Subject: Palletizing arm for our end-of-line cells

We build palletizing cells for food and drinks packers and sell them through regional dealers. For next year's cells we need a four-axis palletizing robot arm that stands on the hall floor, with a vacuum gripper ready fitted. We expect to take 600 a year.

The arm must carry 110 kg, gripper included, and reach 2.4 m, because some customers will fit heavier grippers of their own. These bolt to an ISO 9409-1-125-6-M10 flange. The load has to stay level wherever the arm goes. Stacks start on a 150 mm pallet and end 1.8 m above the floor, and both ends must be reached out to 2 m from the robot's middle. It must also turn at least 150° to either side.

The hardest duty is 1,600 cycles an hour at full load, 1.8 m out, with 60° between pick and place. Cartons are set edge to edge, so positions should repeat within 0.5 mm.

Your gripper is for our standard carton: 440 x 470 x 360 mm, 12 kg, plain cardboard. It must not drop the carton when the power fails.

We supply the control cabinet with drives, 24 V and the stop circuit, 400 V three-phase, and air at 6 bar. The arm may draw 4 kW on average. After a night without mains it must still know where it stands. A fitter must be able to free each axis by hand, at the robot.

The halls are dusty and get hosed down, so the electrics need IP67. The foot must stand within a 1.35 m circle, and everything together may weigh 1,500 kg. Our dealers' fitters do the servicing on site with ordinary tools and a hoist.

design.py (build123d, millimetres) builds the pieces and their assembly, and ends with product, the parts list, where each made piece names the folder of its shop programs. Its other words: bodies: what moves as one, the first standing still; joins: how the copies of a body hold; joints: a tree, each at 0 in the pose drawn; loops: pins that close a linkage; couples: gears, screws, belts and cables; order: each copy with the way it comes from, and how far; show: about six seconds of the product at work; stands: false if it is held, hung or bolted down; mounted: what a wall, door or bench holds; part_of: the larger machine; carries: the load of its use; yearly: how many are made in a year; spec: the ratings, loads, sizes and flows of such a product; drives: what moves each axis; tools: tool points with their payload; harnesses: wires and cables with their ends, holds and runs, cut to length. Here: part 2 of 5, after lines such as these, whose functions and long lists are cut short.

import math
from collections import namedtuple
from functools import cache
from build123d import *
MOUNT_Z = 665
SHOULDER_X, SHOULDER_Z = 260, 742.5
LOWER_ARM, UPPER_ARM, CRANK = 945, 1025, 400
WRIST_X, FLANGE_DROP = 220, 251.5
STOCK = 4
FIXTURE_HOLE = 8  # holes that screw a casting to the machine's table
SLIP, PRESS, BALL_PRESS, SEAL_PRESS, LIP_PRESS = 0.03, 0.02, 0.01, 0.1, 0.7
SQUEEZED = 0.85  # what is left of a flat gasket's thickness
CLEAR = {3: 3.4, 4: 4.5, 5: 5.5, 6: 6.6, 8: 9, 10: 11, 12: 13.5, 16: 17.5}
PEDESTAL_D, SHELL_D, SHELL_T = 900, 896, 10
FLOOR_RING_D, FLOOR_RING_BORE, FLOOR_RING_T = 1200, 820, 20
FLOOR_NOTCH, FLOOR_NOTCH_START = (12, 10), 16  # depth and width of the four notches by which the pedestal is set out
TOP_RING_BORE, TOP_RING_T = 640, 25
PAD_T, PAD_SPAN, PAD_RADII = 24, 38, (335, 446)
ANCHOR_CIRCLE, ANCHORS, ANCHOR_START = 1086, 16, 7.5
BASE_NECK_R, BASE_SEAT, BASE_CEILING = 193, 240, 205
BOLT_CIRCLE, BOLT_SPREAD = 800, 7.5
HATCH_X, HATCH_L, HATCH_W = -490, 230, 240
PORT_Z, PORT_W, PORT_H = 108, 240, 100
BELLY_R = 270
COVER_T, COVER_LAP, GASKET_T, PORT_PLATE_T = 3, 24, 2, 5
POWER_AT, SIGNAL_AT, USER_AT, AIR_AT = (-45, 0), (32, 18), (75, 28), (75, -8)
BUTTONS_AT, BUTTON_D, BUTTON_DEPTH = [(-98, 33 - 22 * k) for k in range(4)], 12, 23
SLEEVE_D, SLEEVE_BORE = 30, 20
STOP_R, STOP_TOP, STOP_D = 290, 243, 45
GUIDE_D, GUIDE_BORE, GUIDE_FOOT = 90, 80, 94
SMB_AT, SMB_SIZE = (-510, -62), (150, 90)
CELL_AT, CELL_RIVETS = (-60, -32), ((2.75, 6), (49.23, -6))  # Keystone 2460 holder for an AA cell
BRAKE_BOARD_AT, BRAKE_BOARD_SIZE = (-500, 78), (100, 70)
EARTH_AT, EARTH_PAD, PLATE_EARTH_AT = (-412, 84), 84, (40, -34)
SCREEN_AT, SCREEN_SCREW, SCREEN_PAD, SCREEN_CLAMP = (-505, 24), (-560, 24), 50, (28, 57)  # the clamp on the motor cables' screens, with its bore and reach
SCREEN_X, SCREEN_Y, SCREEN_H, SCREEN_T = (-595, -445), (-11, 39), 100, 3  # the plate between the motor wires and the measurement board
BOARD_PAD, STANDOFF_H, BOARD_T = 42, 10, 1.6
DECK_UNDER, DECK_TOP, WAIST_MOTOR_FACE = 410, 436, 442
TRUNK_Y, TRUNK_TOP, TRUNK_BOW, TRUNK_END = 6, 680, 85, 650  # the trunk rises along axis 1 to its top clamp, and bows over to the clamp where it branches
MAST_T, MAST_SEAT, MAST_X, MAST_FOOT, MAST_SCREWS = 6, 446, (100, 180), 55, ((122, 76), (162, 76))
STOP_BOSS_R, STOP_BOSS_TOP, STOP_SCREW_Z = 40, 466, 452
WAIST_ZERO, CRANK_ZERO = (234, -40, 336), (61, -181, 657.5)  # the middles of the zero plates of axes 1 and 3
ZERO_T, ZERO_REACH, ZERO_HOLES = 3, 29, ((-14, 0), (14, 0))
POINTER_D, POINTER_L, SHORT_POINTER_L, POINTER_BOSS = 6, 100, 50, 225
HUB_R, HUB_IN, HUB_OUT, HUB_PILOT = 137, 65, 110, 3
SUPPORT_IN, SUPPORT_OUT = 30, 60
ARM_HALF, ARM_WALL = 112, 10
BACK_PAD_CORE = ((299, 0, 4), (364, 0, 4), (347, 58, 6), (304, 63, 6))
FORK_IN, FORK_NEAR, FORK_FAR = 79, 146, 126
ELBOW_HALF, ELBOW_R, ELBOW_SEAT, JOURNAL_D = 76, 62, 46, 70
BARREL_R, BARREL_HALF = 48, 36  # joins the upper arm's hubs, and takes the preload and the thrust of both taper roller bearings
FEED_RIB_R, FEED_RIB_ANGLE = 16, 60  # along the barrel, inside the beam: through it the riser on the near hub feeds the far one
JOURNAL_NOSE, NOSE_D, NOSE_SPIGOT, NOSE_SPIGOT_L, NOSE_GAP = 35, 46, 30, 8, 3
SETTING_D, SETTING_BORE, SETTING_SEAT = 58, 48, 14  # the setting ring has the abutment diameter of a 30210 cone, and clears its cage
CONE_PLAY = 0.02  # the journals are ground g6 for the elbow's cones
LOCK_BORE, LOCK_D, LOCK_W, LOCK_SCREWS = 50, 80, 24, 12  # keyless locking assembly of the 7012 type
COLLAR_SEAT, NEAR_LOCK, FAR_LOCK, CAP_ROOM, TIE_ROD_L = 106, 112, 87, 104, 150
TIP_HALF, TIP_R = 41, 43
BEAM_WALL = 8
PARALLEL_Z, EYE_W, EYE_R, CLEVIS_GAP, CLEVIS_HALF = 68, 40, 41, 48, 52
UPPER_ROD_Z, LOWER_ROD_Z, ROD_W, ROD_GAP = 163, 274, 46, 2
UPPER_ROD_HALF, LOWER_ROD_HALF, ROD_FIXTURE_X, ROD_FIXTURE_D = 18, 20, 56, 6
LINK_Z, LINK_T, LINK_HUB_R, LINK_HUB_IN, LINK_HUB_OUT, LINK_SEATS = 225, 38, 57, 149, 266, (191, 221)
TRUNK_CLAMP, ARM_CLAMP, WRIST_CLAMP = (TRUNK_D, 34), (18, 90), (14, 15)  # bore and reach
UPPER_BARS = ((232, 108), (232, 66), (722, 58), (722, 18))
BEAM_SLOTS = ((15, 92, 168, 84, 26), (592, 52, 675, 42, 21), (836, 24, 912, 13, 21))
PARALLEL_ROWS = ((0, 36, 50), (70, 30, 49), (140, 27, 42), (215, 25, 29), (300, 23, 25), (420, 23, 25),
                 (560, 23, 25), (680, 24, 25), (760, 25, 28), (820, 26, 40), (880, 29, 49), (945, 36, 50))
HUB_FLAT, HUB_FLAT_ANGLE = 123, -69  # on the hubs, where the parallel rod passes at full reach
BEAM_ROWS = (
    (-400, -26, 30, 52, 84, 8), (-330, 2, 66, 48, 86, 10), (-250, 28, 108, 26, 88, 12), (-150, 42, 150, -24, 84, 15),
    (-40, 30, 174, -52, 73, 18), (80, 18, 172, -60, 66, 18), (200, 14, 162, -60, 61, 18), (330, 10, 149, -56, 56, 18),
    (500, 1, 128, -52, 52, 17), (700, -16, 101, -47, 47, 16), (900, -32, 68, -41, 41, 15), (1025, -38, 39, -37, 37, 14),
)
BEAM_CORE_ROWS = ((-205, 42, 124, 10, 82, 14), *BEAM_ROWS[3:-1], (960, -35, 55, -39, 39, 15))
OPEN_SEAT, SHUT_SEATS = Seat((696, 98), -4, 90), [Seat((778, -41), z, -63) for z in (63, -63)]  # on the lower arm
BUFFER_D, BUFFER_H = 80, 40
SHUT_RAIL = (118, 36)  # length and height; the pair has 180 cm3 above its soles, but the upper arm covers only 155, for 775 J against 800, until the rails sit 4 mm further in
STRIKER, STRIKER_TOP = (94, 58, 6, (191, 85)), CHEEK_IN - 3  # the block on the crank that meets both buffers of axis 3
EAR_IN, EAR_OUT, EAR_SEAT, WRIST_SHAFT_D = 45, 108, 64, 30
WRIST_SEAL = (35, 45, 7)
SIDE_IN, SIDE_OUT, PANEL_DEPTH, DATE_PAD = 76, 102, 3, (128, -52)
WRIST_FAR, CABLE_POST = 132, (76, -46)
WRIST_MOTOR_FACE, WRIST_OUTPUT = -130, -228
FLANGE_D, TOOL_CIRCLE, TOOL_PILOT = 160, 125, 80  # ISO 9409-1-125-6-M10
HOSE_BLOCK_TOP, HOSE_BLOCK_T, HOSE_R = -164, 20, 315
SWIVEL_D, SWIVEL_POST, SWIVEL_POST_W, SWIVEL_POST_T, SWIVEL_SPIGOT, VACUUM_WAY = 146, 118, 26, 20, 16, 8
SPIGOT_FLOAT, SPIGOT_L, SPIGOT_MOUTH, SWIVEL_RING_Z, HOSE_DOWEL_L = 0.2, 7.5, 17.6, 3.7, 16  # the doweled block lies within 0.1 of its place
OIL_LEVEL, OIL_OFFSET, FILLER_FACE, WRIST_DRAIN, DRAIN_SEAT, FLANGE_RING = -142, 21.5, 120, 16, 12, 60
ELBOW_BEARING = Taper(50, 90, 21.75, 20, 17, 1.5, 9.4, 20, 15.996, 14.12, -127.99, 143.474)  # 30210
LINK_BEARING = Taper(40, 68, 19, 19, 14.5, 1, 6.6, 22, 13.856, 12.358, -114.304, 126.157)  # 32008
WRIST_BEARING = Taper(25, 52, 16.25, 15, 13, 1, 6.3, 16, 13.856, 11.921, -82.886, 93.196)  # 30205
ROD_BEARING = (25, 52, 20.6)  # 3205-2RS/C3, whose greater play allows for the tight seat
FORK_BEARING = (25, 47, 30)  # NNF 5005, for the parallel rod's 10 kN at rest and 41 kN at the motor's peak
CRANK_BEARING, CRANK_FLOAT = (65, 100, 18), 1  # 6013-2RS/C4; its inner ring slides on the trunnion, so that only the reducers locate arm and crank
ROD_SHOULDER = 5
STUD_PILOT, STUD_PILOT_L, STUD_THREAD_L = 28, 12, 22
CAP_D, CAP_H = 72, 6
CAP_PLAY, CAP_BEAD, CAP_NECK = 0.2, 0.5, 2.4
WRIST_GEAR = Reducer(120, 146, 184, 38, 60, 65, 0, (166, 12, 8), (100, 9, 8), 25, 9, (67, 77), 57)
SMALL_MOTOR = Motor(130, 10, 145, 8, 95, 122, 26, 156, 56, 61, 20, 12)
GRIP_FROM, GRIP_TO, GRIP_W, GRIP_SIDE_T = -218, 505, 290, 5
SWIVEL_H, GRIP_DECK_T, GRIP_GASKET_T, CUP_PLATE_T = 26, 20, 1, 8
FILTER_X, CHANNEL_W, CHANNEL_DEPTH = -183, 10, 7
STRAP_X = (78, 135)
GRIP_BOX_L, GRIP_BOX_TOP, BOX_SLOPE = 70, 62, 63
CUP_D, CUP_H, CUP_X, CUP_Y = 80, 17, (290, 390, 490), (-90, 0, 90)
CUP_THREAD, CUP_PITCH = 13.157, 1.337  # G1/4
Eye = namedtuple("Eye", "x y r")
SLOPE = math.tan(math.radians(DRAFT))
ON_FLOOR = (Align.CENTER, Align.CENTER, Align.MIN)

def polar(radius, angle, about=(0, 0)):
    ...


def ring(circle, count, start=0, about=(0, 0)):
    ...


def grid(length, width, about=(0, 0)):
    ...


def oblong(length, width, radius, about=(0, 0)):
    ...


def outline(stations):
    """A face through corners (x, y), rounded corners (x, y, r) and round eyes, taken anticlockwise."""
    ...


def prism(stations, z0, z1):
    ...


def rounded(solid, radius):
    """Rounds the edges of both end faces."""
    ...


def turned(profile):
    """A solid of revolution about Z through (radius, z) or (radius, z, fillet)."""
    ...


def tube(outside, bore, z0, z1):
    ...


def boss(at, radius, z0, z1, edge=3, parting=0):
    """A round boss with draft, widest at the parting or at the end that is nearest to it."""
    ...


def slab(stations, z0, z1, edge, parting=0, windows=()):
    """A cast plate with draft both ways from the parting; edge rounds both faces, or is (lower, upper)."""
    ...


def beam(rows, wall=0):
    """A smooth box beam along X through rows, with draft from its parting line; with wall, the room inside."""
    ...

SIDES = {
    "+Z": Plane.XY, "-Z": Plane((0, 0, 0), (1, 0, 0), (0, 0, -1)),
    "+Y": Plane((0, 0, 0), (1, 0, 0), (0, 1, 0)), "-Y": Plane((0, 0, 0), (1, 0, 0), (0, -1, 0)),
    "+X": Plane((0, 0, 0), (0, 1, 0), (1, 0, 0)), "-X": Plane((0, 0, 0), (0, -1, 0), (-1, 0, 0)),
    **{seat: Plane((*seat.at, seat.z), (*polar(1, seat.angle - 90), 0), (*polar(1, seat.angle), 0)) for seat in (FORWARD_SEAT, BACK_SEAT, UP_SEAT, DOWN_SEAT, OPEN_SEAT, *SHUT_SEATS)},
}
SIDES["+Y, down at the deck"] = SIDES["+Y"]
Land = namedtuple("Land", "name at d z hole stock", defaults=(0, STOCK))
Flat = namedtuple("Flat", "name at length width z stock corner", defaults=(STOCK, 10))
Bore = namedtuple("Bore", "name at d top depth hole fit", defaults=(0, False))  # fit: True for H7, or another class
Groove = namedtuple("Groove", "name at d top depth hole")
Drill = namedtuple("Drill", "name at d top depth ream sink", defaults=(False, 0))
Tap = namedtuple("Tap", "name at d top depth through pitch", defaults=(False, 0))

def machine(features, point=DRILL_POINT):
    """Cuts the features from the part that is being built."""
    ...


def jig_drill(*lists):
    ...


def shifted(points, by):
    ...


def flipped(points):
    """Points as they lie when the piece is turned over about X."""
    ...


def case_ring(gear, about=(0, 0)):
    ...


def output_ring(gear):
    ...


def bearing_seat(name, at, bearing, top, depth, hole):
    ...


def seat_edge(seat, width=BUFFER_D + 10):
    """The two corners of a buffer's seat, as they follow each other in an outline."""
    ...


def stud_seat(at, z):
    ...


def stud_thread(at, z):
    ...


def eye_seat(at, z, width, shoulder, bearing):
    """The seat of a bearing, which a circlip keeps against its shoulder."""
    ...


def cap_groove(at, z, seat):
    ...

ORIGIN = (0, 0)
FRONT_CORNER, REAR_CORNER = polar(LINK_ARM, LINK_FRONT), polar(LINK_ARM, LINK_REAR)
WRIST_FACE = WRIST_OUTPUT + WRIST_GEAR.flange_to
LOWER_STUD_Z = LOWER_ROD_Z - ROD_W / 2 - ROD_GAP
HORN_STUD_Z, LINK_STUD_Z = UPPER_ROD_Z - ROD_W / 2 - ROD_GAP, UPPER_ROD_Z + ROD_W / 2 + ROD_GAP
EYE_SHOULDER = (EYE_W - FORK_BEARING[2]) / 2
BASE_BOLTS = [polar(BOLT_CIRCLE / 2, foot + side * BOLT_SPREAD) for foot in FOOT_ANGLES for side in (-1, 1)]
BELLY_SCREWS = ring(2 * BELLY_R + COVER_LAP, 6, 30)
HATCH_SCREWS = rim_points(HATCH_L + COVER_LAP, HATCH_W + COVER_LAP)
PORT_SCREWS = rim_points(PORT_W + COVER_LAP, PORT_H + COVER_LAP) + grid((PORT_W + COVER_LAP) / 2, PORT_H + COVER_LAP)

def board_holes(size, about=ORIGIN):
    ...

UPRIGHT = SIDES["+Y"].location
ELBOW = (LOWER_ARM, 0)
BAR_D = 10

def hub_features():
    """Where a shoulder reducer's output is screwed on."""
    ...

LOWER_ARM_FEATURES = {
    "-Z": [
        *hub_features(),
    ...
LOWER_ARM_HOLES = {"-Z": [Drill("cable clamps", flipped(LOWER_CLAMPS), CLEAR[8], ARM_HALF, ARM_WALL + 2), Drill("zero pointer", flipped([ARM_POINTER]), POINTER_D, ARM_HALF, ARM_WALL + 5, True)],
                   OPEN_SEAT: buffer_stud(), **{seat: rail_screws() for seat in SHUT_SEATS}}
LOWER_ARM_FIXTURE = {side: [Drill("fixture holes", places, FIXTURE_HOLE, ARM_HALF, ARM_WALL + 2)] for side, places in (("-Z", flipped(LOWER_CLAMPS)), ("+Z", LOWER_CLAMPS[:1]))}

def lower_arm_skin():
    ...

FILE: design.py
@cache
def lower_arm_core():
    with BuildPart() as part:
        half = ARM_HALF - ARM_WALL
        add(slab([(168, -112, 30), (520, -116, 500), (662, -106, 30), (700, 41, 30), (450, 17, 900), (168, 30, 30)], -half, half, 19))
        add(slab(BACK_PAD_CORE, -2, half - 20, (0, 3)))
        add(slab([(640, -170, 30), (1060, -170, 30), (1060, 130, 30), (745, 130, 30), (712, -70, 60)], -FORK_IN, FORK_IN, 16))
        add(slab(oblong(150, 44, 12, (OPEN_SEAT.at[0] + 10, OPEN_SEAT.at[1] + 16)), -62, 62, 6) - SIDES[OPEN_SEAT].location * tube(BUFFER_D, 0, -20, 0))
        add(slab(oblong(160, 104, 20, (700, -28)), -46, 46, 14))
        for seat in SHUT_SEATS:
            add(prism([*seat_edge(seat, SHUT_RAIL[0] + 18), (812, 10, 10), (722, 44)], *sorted((math.copysign(48, seat.z), math.copysign(FORK_IN + 1, seat.z)))), mode=Mode.SUBTRACT)
        add(boss(ORIGIN, HUB_R + 16, -HUB_IN, SUPPORT_IN, 10))
        add(slab(oblong(120, 116, 20, (150, -42)), -HUB_IN + 8, SUPPORT_IN - 4, 12))
        add(slab([Eye(436, -52, 35), Eye(614, -38, 33)], 0, ARM_HALF + 40, 0))
        add(boss(ELBOW, 32, -FORK_FAR - 40, FORK_NEAR + 40, 0))
        add(boss(ORIGIN, 41, 0, SUPPORT_OUT + 40, 0))
        add(boss(ORIGIN, 22, -HUB_IN - 1, -HUB_IN + 14, 8, -200), mode=Mode.SUBTRACT)
    return part.part


def make_lower_arm():
    with BuildPart() as part:
        add(lower_arm_skin())
        add(lower_arm_core(), mode=Mode.SUBTRACT)
        machine(LOWER_ARM_FEATURES)
        jig_drill(LOWER_ARM_FIXTURE, LOWER_ARM_HOLES)
    return part.part


CRANK_PARTING, TRUNNION_D = 77, 50
EYE_NEAR, EYE_FAR = PARALLEL_Z + EYE_W / 2, PARALLEL_Z - EYE_W / 2
CRANK_FEATURES = {
    "+Z": [*hub_features(), *eye_seat((CRANK, 0), EYE_NEAR, EYE_W, EYE_SHOULDER, FORK_BEARING), Flat("striker", [STRIKER[-1]], STRIKER[0] + 10, STRIKER[1] + 10, STRIKER_TOP),
           Drill("zero mark", [(SHOULDER_X - CRANK_ZERO[0] + ZERO_T / 2, SHOULDER_Z - CRANK_ZERO[2])], 4, STRIKER_TOP, 2)],
    "-Z": [Land("eye back", [(CRANK, 0)], 2 * EYE_R + 10, -EYE_FAR), Land("trunnion face", [ORIGIN], 100, 2 - HUB_IN),
           Bore("trunnion seat", [ORIGIN], TRUNNION_D, 2 - HUB_IN, 25, 0, True)],
}
CRANK_FIXTURE = {"+Z": [Drill("fixture holes", [(0, -62), (0, 62)], FIXTURE_HOLE, HUB_OUT - 16, 31), Drill("fixture hole", [(325, 16)], FIXTURE_HOLE, EYE_NEAR - 2, EYE_W)]}


def crank_casting():
    """Bowed, to clear the lower arm when the arms close."""
    with BuildPart() as part:
        add(boss(ORIGIN, HUB_R - 5, HUB_IN, HUB_OUT + HUB_PILOT + STOCK, 4, CRANK_PARTING))
        add(Rot(0, 0, HUB_FLAT_ANGLE) * slab(oblong(300, 300, 10, (HUB_FLAT - 150, 0)), HUB_IN - 5, HUB_OUT + 12, 0, CRANK_PARTING), mode=Mode.INTERSECT)
        add(slab(oblong(*STRIKER), HUB_IN - 3, STRIKER_TOP + STOCK, 3, CRANK_PARTING))
        add(slab([(60, 8, 20), (150, 34, 60), (290, -4, 20), (300, 52, 20), (170, 108, 200), (40, 116, 20)], HUB_IN + 2, HUB_OUT - 8, 8, CRANK_PARTING))
        add(slab([(150, 35, 16), (270, 2, 300), Eye(CRANK, 0, EYE_R - 6), (270, 62, 300), (140, 100, 16)], EYE_FAR + 2, EYE_NEAR - 2, 7, CRANK_PARTING))
        add(boss((CRANK, 0), EYE_R, EYE_FAR - STOCK, EYE_NEAR + STOCK, 0, CRANK_PARTING))
        add(boss(ORIGIN, 44, HUB_IN - 2 - STOCK, HUB_IN + 2, 0, CRANK_PARTING))
        add(boss(ORIGIN, 80, HUB_OUT - 16, HUB_OUT + 12, 6, 200), mode=Mode.SUBTRACT)
    return part.part


def make_crank():
    with BuildPart() as part:
        add(crank_casting())
        machine(CRANK_FEATURES)
        jig_drill(CRANK_FIXTURE)
    return part.part


# ---------------------------------------------------------------- upper arm

TIP, TAIL, FEED_RIB = (UPPER_ARM, 0), (-CRANK, 0), polar(BARREL_R, FEED_RIB_ANGLE)
TIP_PAD = UPPER_ARM + TIP_R + 1  # under the screw that keeps the wrist shaft from turning


def elbow_features():
    outside = ELBOW_BEARING[1]
    return [Land("hub face", [ORIGIN], 2 * ELBOW_R, ELBOW_HALF, 66), Bore("inner seal seat", [ORIGIN], outside - 10, ELBOW_HALF, ELBOW_HALF - 34, 66, True),
            bearing_seat("elbow bearing seat", ORIGIN, ELBOW_BEARING, ELBOW_HALF, ELBOW_HALF - ELBOW_SEAT, outside - 10), Land("tip face", [TIP], 2 * TIP_R + 8, TIP_HALF)]


UPPER_ARM_FEATURES = {
    "+Z": [*elbow_features(), *eye_seat(TAIL, EYE_NEAR, EYE_W, EYE_SHOULDER, FORK_BEARING), Bore("wrist shaft seat", [TIP], WRIST_SHAFT_D, TIP_HALF, 2 * TIP_HALF + 0.5, 0, True)],
    "-Z": [*elbow_features(), Land("eye back", [TAIL], 2 * EYE_R + 10, -EYE_FAR)],
}
UPPER_ARM_HOLES = {"+Z": [Drill("rear cable bars", UPPER_BARS[:2], BAR_D, 60, 122), Drill("front cable bars", UPPER_BARS[2:], BAR_D, 47, 96)],
                   "+X": [Drill("wrist shaft screw", [ORIGIN], CLEAR[8], TIP_PAD, 32)]}


@cache
def upper_arm_skin():
    with BuildPart() as part:
        add(beam(BEAM_ROWS))
        add(slab([Eye(0, 0, ELBOW_R), (84, -2, 40), (236, 6, 12), (232, 34, 12), (90, 54, 200), (-30, 74, 30)], 3 - ELBOW_HALF, ELBOW_HALF - 2, 9))
        add(boss(ORIGIN, ELBOW_R - 4, -ELBOW_HALF - STOCK, ELBOW_HALF + STOCK, 0))
        add(boss(TIP, TIP_R, -TIP_HALF - STOCK, TIP_HALF + STOCK, 0))
        add(SIDES["+X"].location * tube(16, 0, UPPER_ARM, TIP_PAD))
        add(boss(TAIL, EYE_R, EYE_FAR - STOCK, EYE_NEAR + STOCK, 0, PARALLEL_Z))
        add(rounded(prism([(-320, 6, 6), (-242, 41.5, 6), (-257, 75, 8), (-330, 40, 8)], OPEN_SEAT.z - 42, 58), 4))  # meets the lower arm's buffer at full reach
    return part.part


@cache
def upper_arm_core():
    with BuildPart() as part:
        add(beam(BEAM_CORE_ROWS, BEAM_WALL))
        add([side * boss(ORIGIN, ELBOW_R - 6, 35, ELBOW_HALF, 3, ELBOW_HALF) for side in BOTH], mode=Mode.SUBTRACT)  # the hubs close all round the cups and seals
        add(slab([(-110, -100, 20), (190, -100, 20), (190, 70, 20), (-110, 70, 20)], -BARREL_HALF, BARREL_HALF, 10))
        flare = [(BARREL_R + SLOPE * BARREL_HALF, BARREL_HALF, 4), (BARREL_R + 6, BARREL_HALF), (0, BARREL_HALF)]
        add(turned([*((r, -z, *edge) for r, z, *edge in reversed(flare)), (BARREL_R, 0), *flare]), mode=Mode.SUBTRACT)
        add(boss(FEED_RIB, FEED_RIB_R, -ELBOW_HALF, ELBOW_HALF, 0), mode=Mode.SUBTRACT)
        for x0, y0, x1, y1, radius in BEAM_SLOTS:
            add(slab([Eye(x0, y0, radius + 1), Eye(x1, y1, radius + 1)], -105, 105, 0))
        add(boss(ORIGIN, 36, -ELBOW_HALF - 40, ELBOW_HALF + 40, 0))
    return part.part


def make_upper_arm():
    with BuildPart() as part:
        add(upper_arm_skin())
        add(upper_arm_core(), mode=Mode.SUBTRACT)
        machine(UPPER_ARM_FEATURES)
        jig_drill(UPPER_ARM_HOLES)
    return part.part


# ---------------------------------------------------------------- rods and elbow link

PIN_D, PIN_HEAD, PIN_HEAD_T, CLEVIS_DEPTH, CLEVIS_PRINT = 32, 38, 3, 118, 70
KEEPERS = [(-25, 0), (LOWER_ARM + 25, 0)]
PARALLEL_ROD_FIXTURE = {"+Z": [Drill("fixture holes", [(72, 0), (LOWER_ARM - 72, 0)], FIXTURE_HOLE, 49, 100)]}
PARALLEL_ROD_FEATURES = {
    "+Z": [Land("pin faces", [ORIGIN, ELBOW], 2 * EYE_R + 10, CLEVIS_HALF), Bore("pin heads", [ORIGIN, ELBOW], PIN_HEAD + 1, CLEVIS_HALF, PIN_HEAD_T),
           Bore("pin seats", [ORIGIN, ELBOW], PIN_D, CLEVIS_HALF - PIN_HEAD_T, 2 * CLEVIS_HALF - PIN_HEAD_T + 0.5, 0, True), Tap("keeper screws", KEEPERS, 8, CLEVIS_HALF, 15)],
    "-Z": [Land("bush faces", [ORIGIN, ELBOW], 2 * EYE_R + 10, CLEVIS_HALF)],
}


def clevis_cores():
    """Each forms the gap of one fork, and keeps its full width out past the tips."""
    middle = (CLEVIS_DEPTH - CLEVIS_PRINT) / 2
    return [UPRIGHT * prism(oblong(CLEVIS_DEPTH + CLEVIS_PRINT, CLEVIS_GAP, 18, (x, 0)), -55, 55) for x in (middle, LOWER_ARM - middle)]


@cache
def parallel_rod_skin():
    with BuildPart() as part:
        add(beam([(x, -deep, deep, -wide, wide, 11) for x, deep, wide in PARALLEL_ROWS]))
        add([boss(at, EYE_R + 2, -CLEVIS_HALF - STOCK, CLEVIS_HALF + STOCK, 3) for at in (ORIGIN, ELBOW)])
    return part.part


def make_parallel_rod():
    with BuildPart() as part:
        add(parallel_rod_skin())
        add(clevis_cores(), mode=Mode.SUBTRACT)
        machine(PARALLEL_ROD_FEATURES)
        jig_drill(PARALLEL_ROD_FIXTURE)
    return part.part


def rod_casting(length, stations, half):
    with BuildPart() as part:
        add(slab(stations, -half, half, 12))
        add([boss((x, 0), EYE_R, -ROD_W / 2 - STOCK, ROD_W / 2 + STOCK, 0) for x in (0, length)])
    return part.part


def rod_eye(at):
    return [*eye_seat(at, ROD_W / 2, ROD_W, ROD_SHOULDER, ROD_BEARING), cap_groove(at, ROD_W / 2, ROD_BEARING[1])]


def rod_back(at):
    return Land("eye back", [at], 2 * EYE_R + 10, ROD_W / 2)


LOWER_ROD_FEATURES = {"+Z": [*rod_eye(ORIGIN), *rod_eye(ELBOW)], "-Z": [rod_back(ORIGIN), rod_back(ELBOW)]}
UPPER_ROD_FEATURES = {"+Z": [rod_back(ORIGIN), Bore("shoulder", [ORIGIN], ROD_BEARING[1] - 7, ROD_W / 2, ROD_SHOULDER + 2), *rod_eye(TIP)],
                      "-Z": [*(cut._replace(depth=ROD_W - ROD_SHOULDER) if cut.name == "shoulder" else cut for cut in rod_eye(ORIGIN)), rod_back(TIP)]}
# A reamed hole beside each eye locates and clamps a rod for both its sides
LOWER_ROD_FIXTURE, UPPER_ROD_FIXTURE = ({"+Z": [Drill("fixture holes", [(ROD_FIXTURE_X, y), (length - ROD_FIXTURE_X, y)], ROD_FIXTURE_D, half, 2 * half + 1, True)]}
                                        for length, y, half in ((LOWER_ARM, 12, LOWER_ROD_HALF), (UPPER_ARM, 0, UPPER_ROD_HALF)))


def lower_rod_casting():
    """Cranked, to pass over the shoulder motor and the link's hub."""
    return rod_casting(LOWER_ARM, [Eye(0, 0, EYE_R - 2), (62, -10, 80), (195, 18, 300), (730, 20, 300), (880, -14, 80), Eye(*ELBOW, EYE_R - 2),
                                   (880, 34, 100), (735, 72, 300), (190, 70, 300), (58, 40, 100)], LOWER_ROD_HALF)


def upper_rod_casting():
    return rod_casting(UPPER_ARM, [Eye(0, 0, EYE_R - 2), (85, -22, 150), (UPPER_ARM - 85, -22, 150), Eye(*TIP, EYE_R - 2), (UPPER_ARM - 85, 22, 150), (85, 22, 150)], UPPER_ROD_HALF)


def make_lower_rod():
    with BuildPart() as part:
        add(lower_rod_casting())
        machine(LOWER_ROD_FEATURES)
        jig_drill(LOWER_ROD_FIXTURE)
    return part.part


def make_upper_rod():
    with BuildPart() as part:
        add(upper_rod_casting())
        machine(UPPER_ROD_FEATURES)
        jig_drill(UPPER_ROD_FIXTURE)
    return part.part


LINK_FEATURES = {
    "-Z": [Land("hub back", [ORIGIN], 2 * LINK_HUB_R + 8, -LINK_HUB_IN, 46),
           bearing_seat("inner bearing seat", ORIGIN, LINK_BEARING, -LINK_HUB_IN, LINK_SEATS[0] - LINK_HUB_IN, 46),
           *stud_seat(flipped([FRONT_CORNER])[0], -LINK_STUD_Z)],
    "+Z": [Land("hub face", [ORIGIN], 2 * LINK_HUB_R, LINK_HUB_OUT, 46), Bore("shoulder", [ORIGIN], LINK_BEARING[1] - 7, LINK_HUB_OUT, LINK_HUB_OUT - LINK_SEATS[0] + 1, 46),
           bearing_seat("outer bearing seat", ORIGIN, LINK_BEARING, LINK_HUB_OUT, LINK_HUB_OUT - LINK_SEATS[1], LINK_BEARING[1] - 7),
           cap_groove(ORIGIN, LINK_HUB_OUT, LINK_BEARING[1]), *stud_seat(REAR_CORNER, LOWER_STUD_Z)],
}
LINK_FIXTURE = {"+Z": [Drill("fixture holes", [(-205, 150), (192, 163)], 6, LINK_Z + LINK_T / 2, LINK_T + 1)]}
LINK_HOLES = {"-Z": [stud_thread(flipped([FRONT_CORNER])[0], -LINK_STUD_Z)], "+Z": [stud_thread(REAR_CORNER, LOWER_STUD_Z)]}


def elbow_link_casting():
    with BuildPart() as part:
        window = [(-205, 136, 15), (0, 26, 70), (200, 142, 9)]
        add(slab([Eye(0, -4, 24), Eye(*FRONT_CORNER, 23), Eye(*REAR_CORNER, 27)], LINK_Z - LINK_T / 2, LINK_Z + LINK_T / 2, 10, LINK_Z, [window]))
        back, front = LINK_HUB_IN - STOCK, LINK_HUB_OUT + STOCK
        add(turned([(0, back), (LINK_HUB_R - 2, back), (LINK_HUB_R, LINK_Z), (LINK_HUB_R - 1, front - 18, 10), (42, front - 8, 3), (41, front), (0, front)]))
        add(boss(FRONT_CORNER, EYE_R, LINK_STUD_Z - STOCK, LINK_Z + 28, 8, LINK_Z))
        add(boss(FRONT_CORNER, 22, LINK_Z + 20, LINK_Z + 30, 5, 300), mode=Mode.SUBTRACT)
        add(boss(REAR_CORNER, EYE_R, LINK_Z - 32, LOWER_STUD_Z + STOCK, 3, LINK_Z))
        add(slab(oblong(22, 40, 4, (4, 52)), LINK_Z - 30, LINK_Z + 22, 2, LINK_Z))  # pad for the calibration pendulum
        add(turned([(0, back - 1), (26, back - 1), (24, LINK_Z), (26, front + 1), (0, front + 1)]), mode=Mode.SUBTRACT)
    return part.part


def make_elbow_link():
    with BuildPart() as part:
        add(elbow_link_casting())
        machine(LINK_FEATURES)
        jig_drill(LINK_FIXTURE, LINK_HOLES)
    return part.part


# ---------------------------------------------------------------- wrist

AXIS_4 = (WRIST_X, 0)
WRIST_RIM = 112

WRIST_LEVEL, WRIST_FILLER = (WRIST_X - OIL_OFFSET, OIL_LEVEL), (OIL_LEVEL, OIL_OFFSET)
HOSE_SCREWS, HOSE_DOWELS = [(-24, 118), (24, 118)], [(-15, 107), (15, 107)]
PENDULUM_LUG, WRIST_POINTER, WRIST_POINTER_TIP = polar(120, -80, AXIS_4), (WRIST_X + 105, 0), -240


def ear_features():
    outside = WRIST_BEARING[1]
    return [Land("ear face", [ORIGIN], 2 * EYE_R + 10, EAR_OUT), Bore("seal seat", [ORIGIN], WRIST_SEAL[1], EAR_OUT, EAR_OUT - EAR_IN + 1, 0, True),
            bearing_seat("wrist bearing seat", ORIGIN, WRIST_BEARING, EAR_OUT, EAR_OUT - EAR_SEAT, WRIST_SEAL[1]), cap_groove(ORIGIN, EAR_OUT, outside)]


WRIST_FIXTURE = {"-Y": [Drill("drain holes", [(122, -62), (122, 62)], 6, 150, 20), Drill("zero pointer", [WRIST_POINTER], POINTER_D, 159, 159 + WRIST_POINTER_TIP + POINTER_L + 1, True)],
                 "+Z": [Drill("pendulum pin hole", [(PENDULUM_LUG[0], -196)], 6, 135, 36), Drill("fixture hole", [(150, -105)], 6, SIDE_OUT, 28)],
                 "-Z": [Drill("fixture hole", [(150, 105)], 6, SIDE_OUT, 28)]}
WRIST_FEATURES = {
    "-Y": [Land("reducer face", [AXIS_4], 199, -WRIST_FACE, 106), Bore("reducer pilot", [AXIS_4], WRIST_GEAR.body, -WRIST_FACE, 6, 106, True),
           Tap("reducer screws", case_ring(WRIST_GEAR, AXIS_4), 8, -WRIST_FACE, 16),
           Bore("motor spigot", [AXIS_4], SMALL_MOTOR.spigot, -WRIST_FACE - 20, WRIST_MOTOR_FACE - WRIST_FACE - 15, 0, True),
           Groove("motor face, from behind", [AXIS_4], 164, -WRIST_MOTOR_FACE, STOCK + 1, SMALL_MOTOR.spigot),
           Flat("hose block face", [(WRIST_X, -122)], 92, 48, -HOSE_BLOCK_TOP), Tap("hose block screws", flipped(shifted(HOSE_SCREWS, AXIS_4)), 6, -HOSE_BLOCK_TOP, 13),
           Drill("hose block dowels", flipped(shifted(HOSE_DOWELS, AXIS_4)), POINTER_D, -HOSE_BLOCK_TOP, HOSE_DOWEL_L / 2 + 2, True)],
    "+Z": [*ear_features(), *stud_seat(FRONT_CORNER, HORN_STUD_Z)],
    "-Z": ear_features(),
}
WRIST_HOLES = {"+Y": [Tap("motor screws", ring(SMALL_MOTOR.circle, 4, 45, AXIS_4), 8, WRIST_MOTOR_FACE, 18)],
               "+Z": [stud_thread(FRONT_CORNER, HORN_STUD_Z), Tap("level plug", [WRIST_LEVEL], 10, WRIST_RIM, 20, False, 1), Drill("oil way", [WRIST_LEVEL], 9, WRIST_RIM, WRIST_RIM - 36)],
               "+X": [Tap("filler plug", [WRIST_FILLER], 10, WRIST_X + FILLER_FACE, 11, False, 1), Drill("oil way", [WRIST_FILLER], 9, WRIST_X + FILLER_FACE, FILLER_FACE - 36)],
               "-Z": [Tap("cable clamp", flipped([CABLE_POST]), 10, WRIST_FAR, 13)]}


@cache
def wrist_housing_casting():
    with BuildPart() as part:
        ear, sole = Eye(0, 0, EYE_R + 5), -152
        near = [ear, (112, sole, 24), (288, sole, 12), (288, -128, 12), (248, -84, 70), (272, 90, 300), Eye(*FRONT_CORNER, EYE_R - 1), (202, 140, 100), (146, 8, 44)]
        add(slab(near, SIDE_IN, SIDE_OUT, (6, 10), SIDE_IN + 8))
        panel = [(44, -52, 10), (122, -128, 14), (246, -128, 10), (224, -88, 60), (246, 102, 10), (214, 106, 10), (162, -16, 60), (66, 6, 10)]
        add(slab(panel, SIDE_OUT - PANEL_DEPTH, SIDE_OUT + 4, 2, SIDE_OUT + 4), mode=Mode.SUBTRACT)
        add(boss(DATE_PAD, 22, SIDE_OUT - PANEL_DEPTH - 1, SIDE_OUT - 1, 1))
        add(slab([ear, (112, sole, 24), (276, sole, 12), (266, -120, 14), (150, -70, 100)], -SIDE_OUT, -SIDE_IN, (10, 6), -SIDE_IN - 8))
        add(slab([(28, -72, 5), (116, sole + 2, 16), (200, sole + 2, 5), (200, sole + 18, 5), (122, sole + 18, 10), (38, -60, 5)], -SIDE_IN - 6, SIDE_IN + 6, 0))
        add(UPRIGHT * Pos(*AXIS_4) * turned([(0, WRIST_FACE - STOCK), (97, WRIST_FACE - STOCK), (99, sole - 6, 4), (WRIST_RIM, sole - 4, 5), (WRIST_RIM, WRIST_MOTOR_FACE - 6, 8), (0, WRIST_MOTOR_FACE - 1)]))
        add(UPRIGHT * boss(AXIS_4, 81, sole, WRIST_MOTOR_FACE + STOCK, 0, sole))
        for side in (-1, 1):
            add(boss(ORIGIN, EYE_R, *sorted((side * EAR_IN, side * (EAR_OUT + STOCK))), 2, side * (SIDE_IN + 8)))
        add(boss(FRONT_CORNER, EYE_R, SIDE_IN - 2, HORN_STUD_Z + STOCK, 3, SIDE_IN + 8))
        add(slab(oblong(72, 30, 5, (WRIST_X, HOSE_BLOCK_TOP + 11)), -WRIST_FAR, -SIDE_IN - 8, 2))
        add(SIDES["+X"].location * boss(WRIST_FILLER, 10, WRIST_X + 76, WRIST_X + FILLER_FACE, 2))
        add(boss(CABLE_POST, 13, -WRIST_FAR, -SIDE_IN - 8, 2, -SIDE_IN - 8))
        add(UPRIGHT * boss(PENDULUM_LUG, 17, -212, sole + 12, 5, sole))  # lug for the calibration pendulum
        add(UPRIGHT * boss(AXIS_4, 56, WRIST_FACE - 6, WRIST_FACE + 20, 3, -300), mode=Mode.SUBTRACT)
    return part.part


def make_wrist_housing():
    with BuildPart() as part:
        add(wrist_housing_casting())
        machine(WRIST_FEATURES)
        jig_drill(WRIST_FIXTURE, WRIST_HOLES)
    return part.part


# ---------------------------------------------------------------- turned pieces
# A shaft is its first z and its steps; a step that is thinner than both its neighbours is a thread's relief.
# 42CrMo4 is bought quenched and tempered; seats of bearings and seals are ground.

Step = namedtuple("Step", "d to pitch ground", defaults=(0, False))
ROD_SEAT = ROD_GAP + ROD_SHOULDER
ROD_NUT = ROD_SEAT + ROD_BEARING[2]
ELBOW_CONE, WRIST_NUT = ELBOW_SEAT + ELBOW_BEARING[2], EAR_SEAT + WRIST_BEARING[2]
WRIST_CONE, SLEEVE_FLOOR = WRIST_NUT - WRIST_BEARING.cone, EAR_SEAT - 3
LINK_CONE, LINK_NUT = LINK_SEATS[0] - LINK_BEARING[2], LINK_SEATS[1] + LINK_BEARING[2]
TIE_SEAT, PIN_END, BUSH_FLOOR = FAR_LOCK + LOCK_W - 2, -38, -42
FLANGE_T = FLANGE_DROP + WRIST_OUTPUT


def ground(d, to):
    return Step(d, to, 0, True)


ROD_STUD = (-STUD_PILOT_L - STUD_THREAD_L, [Step(20, -STUD_PILOT_L - 5, 2.5), Step(16.4, -STUD_PILOT_L), ground(STUD_PILOT - SLIP, 0), Step(34, ROD_SEAT),
                                            ground(25 + BALL_PRESS, ROD_NUT - 3.6), Step(22.7, ROD_NUT - 0.6), Step(25, 37, 1.5)])
# The tie rod clamps the journals, the cones and the setting ring between the cones into one axle; a spigot lines the journals up and takes the shear. The inner seals run on the ring.
# The cones are held by their faces against a load that reverses in every swing: these are clean and dry, and the rod is tightened to 60 N m and a quarter turn more.
# The upper arm is measured between its cones on the bench, before its outer seals go in, and the ring is ground 0.09 longer, which leaves them 0.03 of preload when it is clamped, with no trial fit.
# Cones and ring lie in the arm before the journals come, so these slide in by hand, and no fitting force passes the rollers.
SETTING_HALF = ELBOW_CONE - ELBOW_BEARING.cone
SETTING_RING = (-SETTING_HALF, [ground(SETTING_D, SETTING_HALF)])
# The near collar stops the axle in the fork. A locking assembly is spread in each prong: the near one holds the axle while the rod is tightened, and the far one comes last.
# Each leaves no play, and puts no force along the axle on prongs or bearings.
# It grips with 190 MPa, of which the 12 kN of a loaded swing take 12.
CONE_SEAT = ground(ELBOW_BEARING.bore - CONE_PLAY, ELBOW_CONE)
NEAR_JOURNAL = (0, [Step(NOSE_D, JOURNAL_NOSE), CONE_SEAT, ground(JOURNAL_D - SLIP, COLLAR_SEAT), Step(LOCK_D - 4, NEAR_LOCK), ground(LOCK_BORE - PRESS, LINK_CONE),
                    ground(40 + PRESS, LINK_NUT - 4), Step(37.7, LINK_NUT - 1), Step(40, 252, 1.5)])
FAR_JOURNAL = (-NOSE_SPIGOT_L, [ground(NOSE_SPIGOT - SLIP, NOSE_GAP), Step(NOSE_D, JOURNAL_NOSE), CONE_SEAT, ground(JOURNAL_D - SLIP, FAR_LOCK), ground(LOCK_BORE - PRESS, TIE_SEAT)])
# The wrist shaft slides in up to its collar. The far nut clamps cone, sleeve, arm and collar into one solid stack.
# The near cone stands clear of the collar, so that the near nut can set the bearings; the seals run on collar and sleeve.
WRIST_SHAFT = (-90, [Step(25, -79, 1.5), Step(22.7, -76), ground(25 + PRESS, 1 - SLEEVE_FLOOR), ground(WRIST_SHAFT_D - PRESS, TIP_HALF), ground(WRIST_SEAL[0], EAR_SEAT),
                     ground(25 + PRESS, 76), Step(22.7, 79), Step(25, 90, 1.5)])
WRIST_SLEEVE = (TIP_HALF, [ground(WRIST_SEAL[0], WRIST_CONE)])
CLEVIS_PIN = (PIN_END, [ground(25 + BALL_PRESS, FORK_BEARING[2] / 2), ground(PIN_D - SLIP, CLEVIS_HALF - PIN_HEAD_T), Step(PIN_HEAD, CLEVIS_HALF)])
CLEVIS_BUSH = (-CLEVIS_HALF, [ground(PIN_D - SLIP, -FORK_BEARING[2] / 2)])
CRANK_SEAT = SUPPORT_OUT - CRANK_BEARING[2]
TRUNNION = (CRANK_SEAT - CRANK_FLOAT, [ground(CRANK_BEARING[0] - PRESS, SUPPORT_OUT + CRANK_FLOAT), Step(74, HUB_IN - 2), ground(TRUNNION_D + 3 * PRESS, HUB_IN + 22)])
# The stop pin drops through the frame from above. It has no notch, and takes the 3.5 kJ of an overrun at full speed, with the full load 1.8 m out, by bending 20 degrees at 90 kN; then it is renewed. For full reach it must still be sized anew.
STOP_PIN = (206, [Step(STOP_D - 0.2, STOP_BOSS_TOP), Step(STOP_D + 7, STOP_BOSS_TOP + 6)])
GUIDE_TUBE = (BASE_SEAT - 20, [ground(GUIDE_FOOT + 3 * PRESS, BASE_SEAT), ground(GUIDE_D, WAIST_MOTOR_FACE - 4)])
LOCATING_SLEEVE = (-14, [Step(SLEEVE_D - 3 * SLIP, 15)])
TOOL_FLANGE = (0, [Step(FLANGE_D, FLANGE_T), Step(50 - SLIP, FLANGE_T + HUB_PILOT)])

ROD_STUD_FLATS = {"+Z": [Flat("spanner flats", [(0, -21), (0, 21)], 40, 12, -1, ROD_SEAT + 1, 6)]}
NEAR_JOURNAL_HOLES = {"-Z": [Tap("tie rod", [ORIGIN], 16, 0, 42), Bore("spigot seat", [ORIGIN], NOSE_SPIGOT, 0, NOSE_SPIGOT_L + 1, 14, True)]}
FAR_JOURNAL_HOLES = {"+Z": [Drill("tie rod", [ORIGIN], CLEAR[16], TIE_SEAT, TIE_SEAT + NOSE_SPIGOT_L + 2), Tap("puller", [ORIGIN], 20, TIE_SEAT, 20)]}
SETTING_RING_HOLES = {end: [Bore("journal seat", [ORIGIN], ELBOW_BEARING.bore, SETTING_HALF, SETTING_SEAT, SETTING_BORE, True)] for end in ("+Z", "-Z")}
CLEVIS_PIN_HOLES = {"+Z": [Tap("puller", [ORIGIN], 12, CLEVIS_HALF, 18)], "-Z": [Tap("bush screw", [ORIGIN], 8, -PIN_END, 16)]}
CLEVIS_BUSH_HOLES = {"+Z": [Drill("screw", [ORIGIN], CLEAR[8], -FORK_BEARING[2] / 2, 39), Bore("pin", [ORIGIN], 25 + SLIP, -FORK_BEARING[2] / 2, -FORK_BEARING[2] / 2 - BUSH_FLOOR, CLEAR[8])]}
STOP_PIN_HOLES = {"+X": [Tap("keeper screw", [(0, STOP_SCREW_Z)], 8, STOP_D / 2, 16)]}
WRIST_SHAFT_HOLES = {"+X": [Tap("lock screw", [ORIGIN], 8, WRIST_SHAFT_D / 2, 13)]}
WRIST_SLEEVE_HOLES = {"-Z": [Drill("shaft", [ORIGIN], 17, -TIP_HALF, 32), Bore("lip that meets the cone", [ORIGIN], 25.2, -TIP_HALF, 27, 17),
                             Bore("shaft", [ORIGIN], WRIST_SHAFT_D + SLIP, -TIP_HALF, SLEEVE_FLOOR - TIP_HALF, 25)]}
TOOL_SCREWS, TOOL_DOWEL = ring(TOOL_CIRCLE, 6, 30), (TOOL_CIRCLE / 2, 0)
TOOL_FLANGE_FEATURES = {"-Z": [Bore("tool pilot", [ORIGIN], TOOL_PILOT, 0, 8, 0, True), Bore("counterbores", flipped(output_ring(WRIST_GEAR)), 14.5, 0, 10),
                               Drill("output screws", flipped(output_ring(WRIST_GEAR)), CLEAR[8], -10, FLANGE_T - 9), Drill("dowel", [TOOL_DOWEL], 10, 0, FLANGE_T + 1, True),
                               Bore("drain plug face", [ORIGIN], 22, -8, DRAIN_SEAT - 8)]}
TOOL_FLANGE_HOLES = {"-Z": [Tap("tool screws", TOOL_SCREWS, 10, 0, FLANGE_T, True), Tap("drain plug", [ORIGIN], 14, -DRAIN_SEAT, FLANGE_T + HUB_PILOT - DRAIN_SEAT, True, 1.5)],
                     "+X": [Drill("zero mark", [(0, FLANGE_DROP + WRIST_POINTER_TIP)], 4, FLANGE_D / 2, 3)]}


def end_chamfer(step):
    return 0.7 * step.pitch or 0.5


def shaft_profile(start, steps):
    profile, z = [], start
    for before, step, after in zip([None, *steps], steps, [*steps[1:], None]):
        r = step.d / 2
        low, high = (end_chamfer(step) if other is None or other.d < step.d - 1.5 and not is_relief(other, steps) else 0 for other in (before, after))
        profile += [(r - low, z)] * bool(low) + [(r, z + low), (r, step.to - high)] + [(r - high, step.to)] * bool(high)
        z = step.to
    return profile


def shaft(start, steps, bore=0):
    return turned([(bore / 2, start), *shaft_profile(start, steps), (bore / 2, steps[-1].to)])


def is_relief(step, steps):
    k = steps.index(step)
    return 0 < k < len(steps) - 1 and step.d < min(steps[k - 1].d, steps[k + 1].d)


def finished(blank, features={}, holes={}):
    """A blank with its milled or turned features, and its jig-drilled holes."""
    with BuildPart() as part:
        add(blank)
        machine(features)
        jig_drill(holes)
    return part.part


def make_rod_stud():
    return finished(shaft(*ROD_STUD), ROD_STUD_FLATS)


def make_near_journal():
    return finished(shaft(*NEAR_JOURNAL), NEAR_JOURNAL_HOLES)


def make_far_journal():
    return finished(shaft(*FAR_JOURNAL), FAR_JOURNAL_HOLES)


def make_setting_ring():
    return finished(shaft(*SETTING_RING, SETTING_BORE), SETTING_RING_HOLES)


def make_wrist_shaft():
    return finished(shaft(*WRIST_SHAFT), holes=WRIST_SHAFT_HOLES)


def make_wrist_sleeve():
    return finished(shaft(*WRIST_SLEEVE), WRIST_SLEEVE_HOLES)


def make_clevis_pin():
    return finished(shaft(*CLEVIS_PIN), CLEVIS_PIN_HOLES)


def make_clevis_bush():
    return finished(shaft(*CLEVIS_BUSH), CLEVIS_BUSH_HOLES)


def make_trunnion():
    return finished(shaft(*TRUNNION))


def make_stop_pin():
    return finished(shaft(*STOP_PIN), holes=STOP_PIN_HOLES)


def make_guide_tube():
    return finished(shaft(*GUIDE_TUBE, GUIDE_BORE))


def make_locating_sleeve():
    return finished(shaft(*LOCATING_SLEEVE, SLEEVE_BORE))


def make_tool_flange():
    return finished(shaft(*TOOL_FLANGE), TOOL_FLANGE_FEATURES, TOOL_FLANGE_HOLES)


# ---------------------------------------------------------------- moulded caps

def cap_profile(outside, seat):
    """A flat lid with a rounded edge, on a skirt whose bead snaps into a groove of the seat. The third point from the end lies on the parting."""
    r, s, under = outside / 2, (seat - CAP_PLAY) / 2, CAP_H - 2.5
    bead = [(s + CAP_BEAD, -CAP_NECK - 2 * CAP_BEAD), (s + CAP_BEAD, -CAP_NECK - CAP_BEAD), (s, -CAP_NECK)]
    return [(0, under), (s - 1.6, under, 0.7), (s - 1.5, -5), (s - 0.2, -5), *bead, (s + 0.1, under, 0.7), (r - 3.5, under, 0.7), (r - 2.5, 0), (r, 0), (r - 1, CAP_H, 2.5), (0, CAP_H)]


PIVOT_CAP, LINK_CAP, ELBOW_CAP = cap_profile(CAP_D, ROD_BEARING[1]), cap_profile(82, LINK_BEARING[1]), cap_profile(118, CAP_ROOM)


def make_pivot_cap():
    return finished(turned(PIVOT_CAP))


def make_link_cap():
    return finished(turned(LINK_CAP))


def make_elbow_cap():
    return finished(turned(ELBOW_CAP))


# ---------------------------------------------------------------- plate and sheet

SHELL_H = MOUNT_Z - PAD_T - TOP_RING_T - FLOOR_RING_T
FLOOR_RING, TOP_RING = (FLOOR_RING_D, FLOOR_RING_BORE, 0, FLOOR_RING_T), (PEDESTAL_D, TOP_RING_BORE, 0, TOP_RING_T)
FLOOR_RING_HOLES = {"+Z": [Drill("anchors", ring(ANCHOR_CIRCLE, ANCHORS, ANCHOR_START), 20, FLOOR_RING_T, FLOOR_RING_T + 1)]}
TOP_RING_HOLES = {"+Z": [Drill("ends of the base bolts", BASE_BOLTS, 28, TOP_RING_T, TOP_RING_T + 1)]}
PAD_CENTRE = (0, -BOLT_CIRCLE / 2)
PAD_BOLTS = [polar(BOLT_CIRCLE / 2, 90 + side * BOLT_SPREAD, PAD_CENTRE) for side in (-1, 1)]
PAD_FEATURES = {"+Z": [Flat("top", [(0, -18)], 310, 150, PAD_T, 1), Bore("locating sleeve", [ORIGIN], SLEEVE_D, PAD_T, 14, 0, True)]}
PAD_HOLES = {"+Z": [Tap("base bolts", PAD_BOLTS, 24, PAD_T, PAD_T, True)]}
POWER_SCREWS = grid(32, 83, POWER_AT)  # heavy-duty housing, size 10B
PORT_HOLES = {"+Z": [Tap("power socket", POWER_SCREWS, 4, PORT_PLATE_T, PORT_PLATE_T, True), Tap("signal socket", [SIGNAL_AT], 20, PORT_PLATE_T, PORT_PLATE_T, True, 1.5),
                     Tap("user socket and air", [USER_AT, AIR_AT], 16, PORT_PLATE_T, PORT_PLATE_T, True, 1.5)]}


def flat_plate(stations, thickness, holes, windows=()):
    """holes: the places of each diameter."""
    with BuildPart() as part:
        with BuildSketch():
            add(outline(stations))
            for d, places in holes.items():
                with Locations(*places):
                    Circle(d / 2, mode=Mode.SUBTRACT)
            for window in windows:
                add(outline(window), mode=Mode.SUBTRACT)
        extrude(amount=thickness)
    return part.part


def floor_ring_blank():
    with BuildPart() as part:
        add(tube(*FLOOR_RING))
        with BuildSketch():
            with PolarLocations(FLOOR_RING_D / 2, 4, FLOOR_NOTCH_START):
                SlotOverall(2 * FLOOR_NOTCH[0], FLOOR_NOTCH[1])
        extrude(amount=FLOOR_RING_T, mode=Mode.SUBTRACT)
    return part.part


def make_floor_ring():
    return finished(floor_ring_blank(), holes=FLOOR_RING_HOLES)


def make_pedestal_shell():
    return finished(tube(SHELL_D, SHELL_D - 2 * SHELL_T, 0, SHELL_H))


def make_top_ring():
    return finished(tube(*TOP_RING), holes=TOP_RING_HOLES)


def pad_blank():
    with BuildPart() as part:
        with BuildSketch(Pos(*PAD_CENTRE)):
            Circle(PAD_RADII[1])
            Circle(PAD_RADII[0], mode=Mode.SUBTRACT)
            Polygon(ORIGIN, polar(600, 90 - PAD_SPAN / 2), polar(600, 90 + PAD_SPAN / 2), align=None, mode=Mode.INTERSECT)
        extrude(amount=PAD_T + 1)
    return part.part


def make_pedestal_pad():
    return finished(pad_blank(), PAD_FEATURES, PAD_HOLES)


def make_belly_plate():
    with BuildPart() as part:
        Cylinder(BELLY_R + COVER_LAP, COVER_T, align=ON_FLOOR)
        with Locations(*BELLY_SCREWS):
            Hole(CLEAR[6] / 2)
        Hole(4)  # water that comes down the guide tube drains here; boards and terminals lie behind the wall of the connector box
    return part.part


HATCH_RIM, PORT_RIM = oblong(HATCH_L + 2 * COVER_LAP, HATCH_W + 2 * COVER_LAP, 10), oblong(PORT_W + 2 * COVER_LAP, PORT_H + 2 * COVER_LAP - 4, 10)
HATCH_GASKET = (HATCH_RIM, GASKET_T, {CLEAR[6]: HATCH_SCREWS}, [oblong(HATCH_L, HATCH_W, 16)])
CONNECTOR_GASKET = (PORT_RIM, GASKET_T, {CLEAR[6]: PORT_SCREWS}, [oblong(PORT_W, PORT_H, 12)])


def make_hatch_cover():
    return flat_plate(HATCH_RIM, COVER_T, {CLEAR[6]: HATCH_SCREWS})


def make_hatch_gasket():
    return flat_plate(*HATCH_GASKET)


def connector_plate_blank():
    return flat_plate(PORT_RIM, PORT_PLATE_T, {CLEAR[6]: [*PORT_SCREWS, PLATE_EARTH_AT], BUTTON_D + 0.2: BUTTONS_AT}, [oblong(35, 65, 3, POWER_AT)])


def make_connector_plate():
    return finished(connector_plate_blank(), holes=PORT_HOLES)


def make_connector_gasket():
    return flat_plate(*CONNECTOR_GASKET)


def make_screen_plate():
    t, (back, front), (heel, toe) = SCREEN_T, SCREEN_X, SCREEN_Y
    with BuildPart() as part:
        section = [(heel, SCREEN_H), (heel, 0, 2 * t), (toe, 0), (toe, t), (heel + t, t, t), (heel + t, SCREEN_H)]
        extrude(Plane.YZ.offset(back) * outline(section), front - back, dir=(1, 0, 0))
        for at, screw in ((SCREEN_AT, 10), (SCREEN_SCREW, 6)):
            with Locations(at):
                Hole(CLEAR[screw] / 2)
    return part.part


MAST_Y, MAST_EYE = TRUNK_Y + TRUNK_CLAMP[1], 16
TRUNK_CLAMPS = [(0, TRUNK_TOP - MAST_SEAT), (2 * TRUNK_BOW, TRUNK_END - MAST_SEAT)]
MAST_OUTLINE = [(MAST_X[1], 2 * MAST_T), (MAST_X[1], 60), Eye(*TRUNK_CLAMPS[1], MAST_EYE), Eye(*TRUNK_CLAMPS[0], MAST_EYE), (MAST_X[0], 110, 60), (MAST_X[0], 2 * MAST_T)]
MAST_HOLES = {"-Y": [Tap("cable clamps", TRUNK_CLAMPS, 10, -MAST_Y, MAST_T, True)]}


def make_cable_mast():
    t, toe = MAST_T, MAST_Y + MAST_FOOT
    with BuildPart() as part:
        extrude(Plane.XZ.offset(-MAST_Y) * outline(MAST_OUTLINE), t, dir=(0, 1, 0))
        foot = [(MAST_Y, 3 * t), (MAST_Y, 0, 2 * t), (toe, 0), (toe, t), (MAST_Y + t, t, t), (MAST_Y + t, 3 * t)]
        extrude(Plane.YZ.offset(MAST_X[0]) * outline(foot), MAST_X[1] - MAST_X[0], dir=(1, 0, 0))
        with Locations(*MAST_SCREWS):
            Hole(CLEAR[10] / 2)
        jig_drill(MAST_HOLES)
    return part.part


def make_zero_plate():
    """The notch is the zero mark."""
    edge = ZERO_REACH
    return flat_plate([(-25, -12, 3), (25, -12, 3), (25, edge, 3), (2, edge), (0, edge - 5), (-2, edge), (-25, edge, 3)], ZERO_T, {CLEAR[6]: ZERO_HOLES})


def make_measurement_board():
    return flat_plate(oblong(*SMB_SIZE, 0), BOARD_T, {3.2: board_holes(SMB_SIZE), 2.6: shifted(CELL_RIVETS, CELL_AT)})


def make_brake_board():
    return flat_plate(oblong(*BRAKE_BOARD_SIZE, 0), BOARD_T, {3.2: board_holes(BRAKE_BOARD_SIZE)})


# ---------------------------------------------------------------- gripper
# The ejector on the hose block sucks through the swivel's middle, the filter and the channels of the deck, so that vacuum draws the gasket tight.
# It sucks while its coil is dead, holds the vacuum behind a non-return valve, confirms the grip by its switch, and lets go by blowing off.
# The cups are laid out for the 12 kg carton, not for the arm's full payload; one that is left open shuts itself.

GRIP_TOP = -SWIVEL_H
GRIP_UNDER = GRIP_TOP - GRIP_DECK_T
CUP_FACE = GRIP_UNDER - SQUEEZED * GRIP_GASKET_T - CUP_PLATE_T
GRIP_MID, BOX_T, BOX_FOOT = GRIP_TOP - GRIP_DECK_T / 2, 2, GRIP_FROM + GRIP_BOX_L + 42
BOX_ROOF, BOX_FRONT, BOX_APRON, BOX_HALF = GRIP_BOX_TOP - 1, GRIP_FROM + GRIP_BOX_L - 2, 96, GRIP_W / 2 - 0.5
GRIP_PLAN = oblong(GRIP_TO - GRIP_FROM - BOX_T, GRIP_W, 0, ((GRIP_TO + GRIP_FROM + BOX_T) / 2, 0))
CUPS = [(x, y) for x in CUP_X for y in CUP_Y]
STRAP_SCREWS = [(0, -125), (0, 45), (0, 125)]
CUP_PLATE_SCREWS = [(x, y) for x in (-200, -90, 240, 440) for y in (-125, -45, 45, 125)]
GRIP_JOINT_SCREWS = CUP_PLATE_SCREWS + [at for x in STRAP_X for at in shifted(STRAP_SCREWS, (x, 0))]
GRIPPER_GASKET = (GRIP_PLAN, GRIP_GASKET_T, {CLEAR[6]: GRIP_JOINT_SCREWS, 10: CUPS, 18: TOOL_SCREWS})
SIDE_SCREWS, BOX_SCREWS = (-170, 20, 230, 430), (-85, 85)
FILTER_PORTS, FILTER_SCREWS = [(FILTER_X, 0), (FILTER_X, CUP_Y[-1])], [(FILTER_X, -20), (FILTER_X, 110)]


def channel(x0, x1, y0, y1):
    return Flat("channel", [((x0 + x1) / 2, -(y0 + y1) / 2)], x1 - x0 + CHANNEL_W, y1 - y0 + CHANNEL_W, -GRIP_UNDER - CHANNEL_DEPTH, CHANNEL_DEPTH, 3)


GRIP_DECK_FEATURES = {
    "+Z": [Bore("swivel pilot", [ORIGIN], TOOL_PILOT, GRIP_TOP, 5, 0, True), Tap("filter screws", FILTER_SCREWS, 5, GRIP_TOP, 12), Drill("dowel", [TOOL_DOWEL], 10, GRIP_TOP, 12, True)],
    "-Z": [channel(FILTER_X, 0, 0, 0), channel(FILTER_X, CUP_X[-1], CUP_Y[-1], CUP_Y[-1]), *(channel(CUP_X[0], CUP_X[-1], y, y) for y in CUP_Y[:-1]),
           channel(CUP_X[0] - 6, CUP_X[0] + 6, CUP_Y[0], CUP_Y[-1]), Bore("counterbores", TOOL_SCREWS, 18, -GRIP_UNDER, 11),
           Tap("cup plate screws", flipped(GRIP_JOINT_SCREWS), 6, -GRIP_UNDER, 13)],
}
GRIP_DECK_HOLES = {
    "-Z": [Drill("tool screws", TOOL_SCREWS, CLEAR[10], -GRIP_UNDER - 11, 10), Drill("air ways", flipped([ORIGIN, *FILTER_PORTS]), VACUUM_WAY, -GRIP_UNDER - CHANNEL_DEPTH, 15)],
    "+Y": [Tap("side screws", [(x, -GRIP_MID) for x in SIDE_SCREWS], 5, GRIP_W / 2, 14)],
    "-Y": [Tap("side screws", [(x, GRIP_MID) for x in SIDE_SCREWS], 5, GRIP_W / 2, 14)],
    "-X": [Tap("box screws", [(y, GRIP_MID) for y in BOX_SCREWS], 6, -GRIP_FROM - BOX_T, 13)],
}
CUP_PLATE_HOLES = {"+Z": [Tap("cups", CUPS, CUP_THREAD, CUP_PLATE_T, CUP_PLATE_T, True, CUP_PITCH), Drill("screws", GRIP_JOINT_SCREWS, CLEAR[6], CUP_PLATE_T, CUP_PLATE_T + 1)]}
# The hose block runs along X from the swivel's post to the ejector.
HOSE_REACH, HOSE_BLOCK_W, GALLERY_Z = HOSE_R - SWIVEL_POST, 68, 11
HOSE_BLOCK_ENDS = {"-X": 18, "+X": HOSE_REACH + 20}
HOSE_POST = (HOSE_REACH - 14, 21)  # the conduit's end is tied to it
EJECTOR_PORT, EJECTOR_SCREWS = (-20, 0), ((-40, -21), (-40, 21))

HOSE_BLOCK_SCREWS, HOSE_BLOCK_DOWELS = ([(y - SWIVEL_POST, x) for x, y in places] for places in (HOSE_SCREWS, HOSE_DOWELS))
HOSE_BLOCK_FEATURES = {
    "+Z": [Drill("vacuum port", shifted([EJECTOR_PORT], (HOSE_REACH, 0)), VACUUM_WAY, HOSE_BLOCK_T, 9), Tap("ejector screws", shifted(EJECTOR_SCREWS, (HOSE_REACH, 0)), 5, HOSE_BLOCK_T, 12),
           Drill("post", [HOSE_POST], BAR_D, HOSE_BLOCK_T, HOSE_BLOCK_T + 0.5)],
    "-Z": [Drill("swivel spigot", [ORIGIN], SWIVEL_SPIGOT, 0, SPIGOT_L + 1.5, True, SPIGOT_MOUTH), Drill("dowels", HOSE_BLOCK_DOWELS, POINTER_D + SLIP, 0, HOSE_BLOCK_T + 0.5, True),
           Drill("screws", HOSE_BLOCK_SCREWS, CLEAR[6], 0, HOSE_BLOCK_T + 0.5)],
}
HOSE_BLOCK_HOLES = {side: [Tap("plug", [(0, GALLERY_Z)], 10, end, 11, False, 1), Drill("gallery", [(0, GALLERY_Z)], 9, end, 118.5)] for side, end in HOSE_BLOCK_ENDS.items()}


def grip_deck_blank():
    return prism(GRIP_PLAN, GRIP_UNDER, GRIP_TOP)


def make_gripper_deck():
    return finished(grip_deck_blank(), GRIP_DECK_FEATURES, GRIP_DECK_HOLES)


def make_gripper_gasket():
    return flat_plate(*GRIPPER_GASKET)


def cup_plate_blank():
    """Its holes let the gripper be unscrewed whole."""
    return flat_plate(GRIP_PLAN, CUP_PLATE_T, {18: TOOL_SCREWS})


def make_cup_plate():
    return finished(cup_plate_blank(), holes=CUP_PLATE_HOLES)


def make_gripper_strap():
    return flat_plate(oblong(28, GRIP_W, 2), 3, {CLEAR[6]: STRAP_SCREWS})
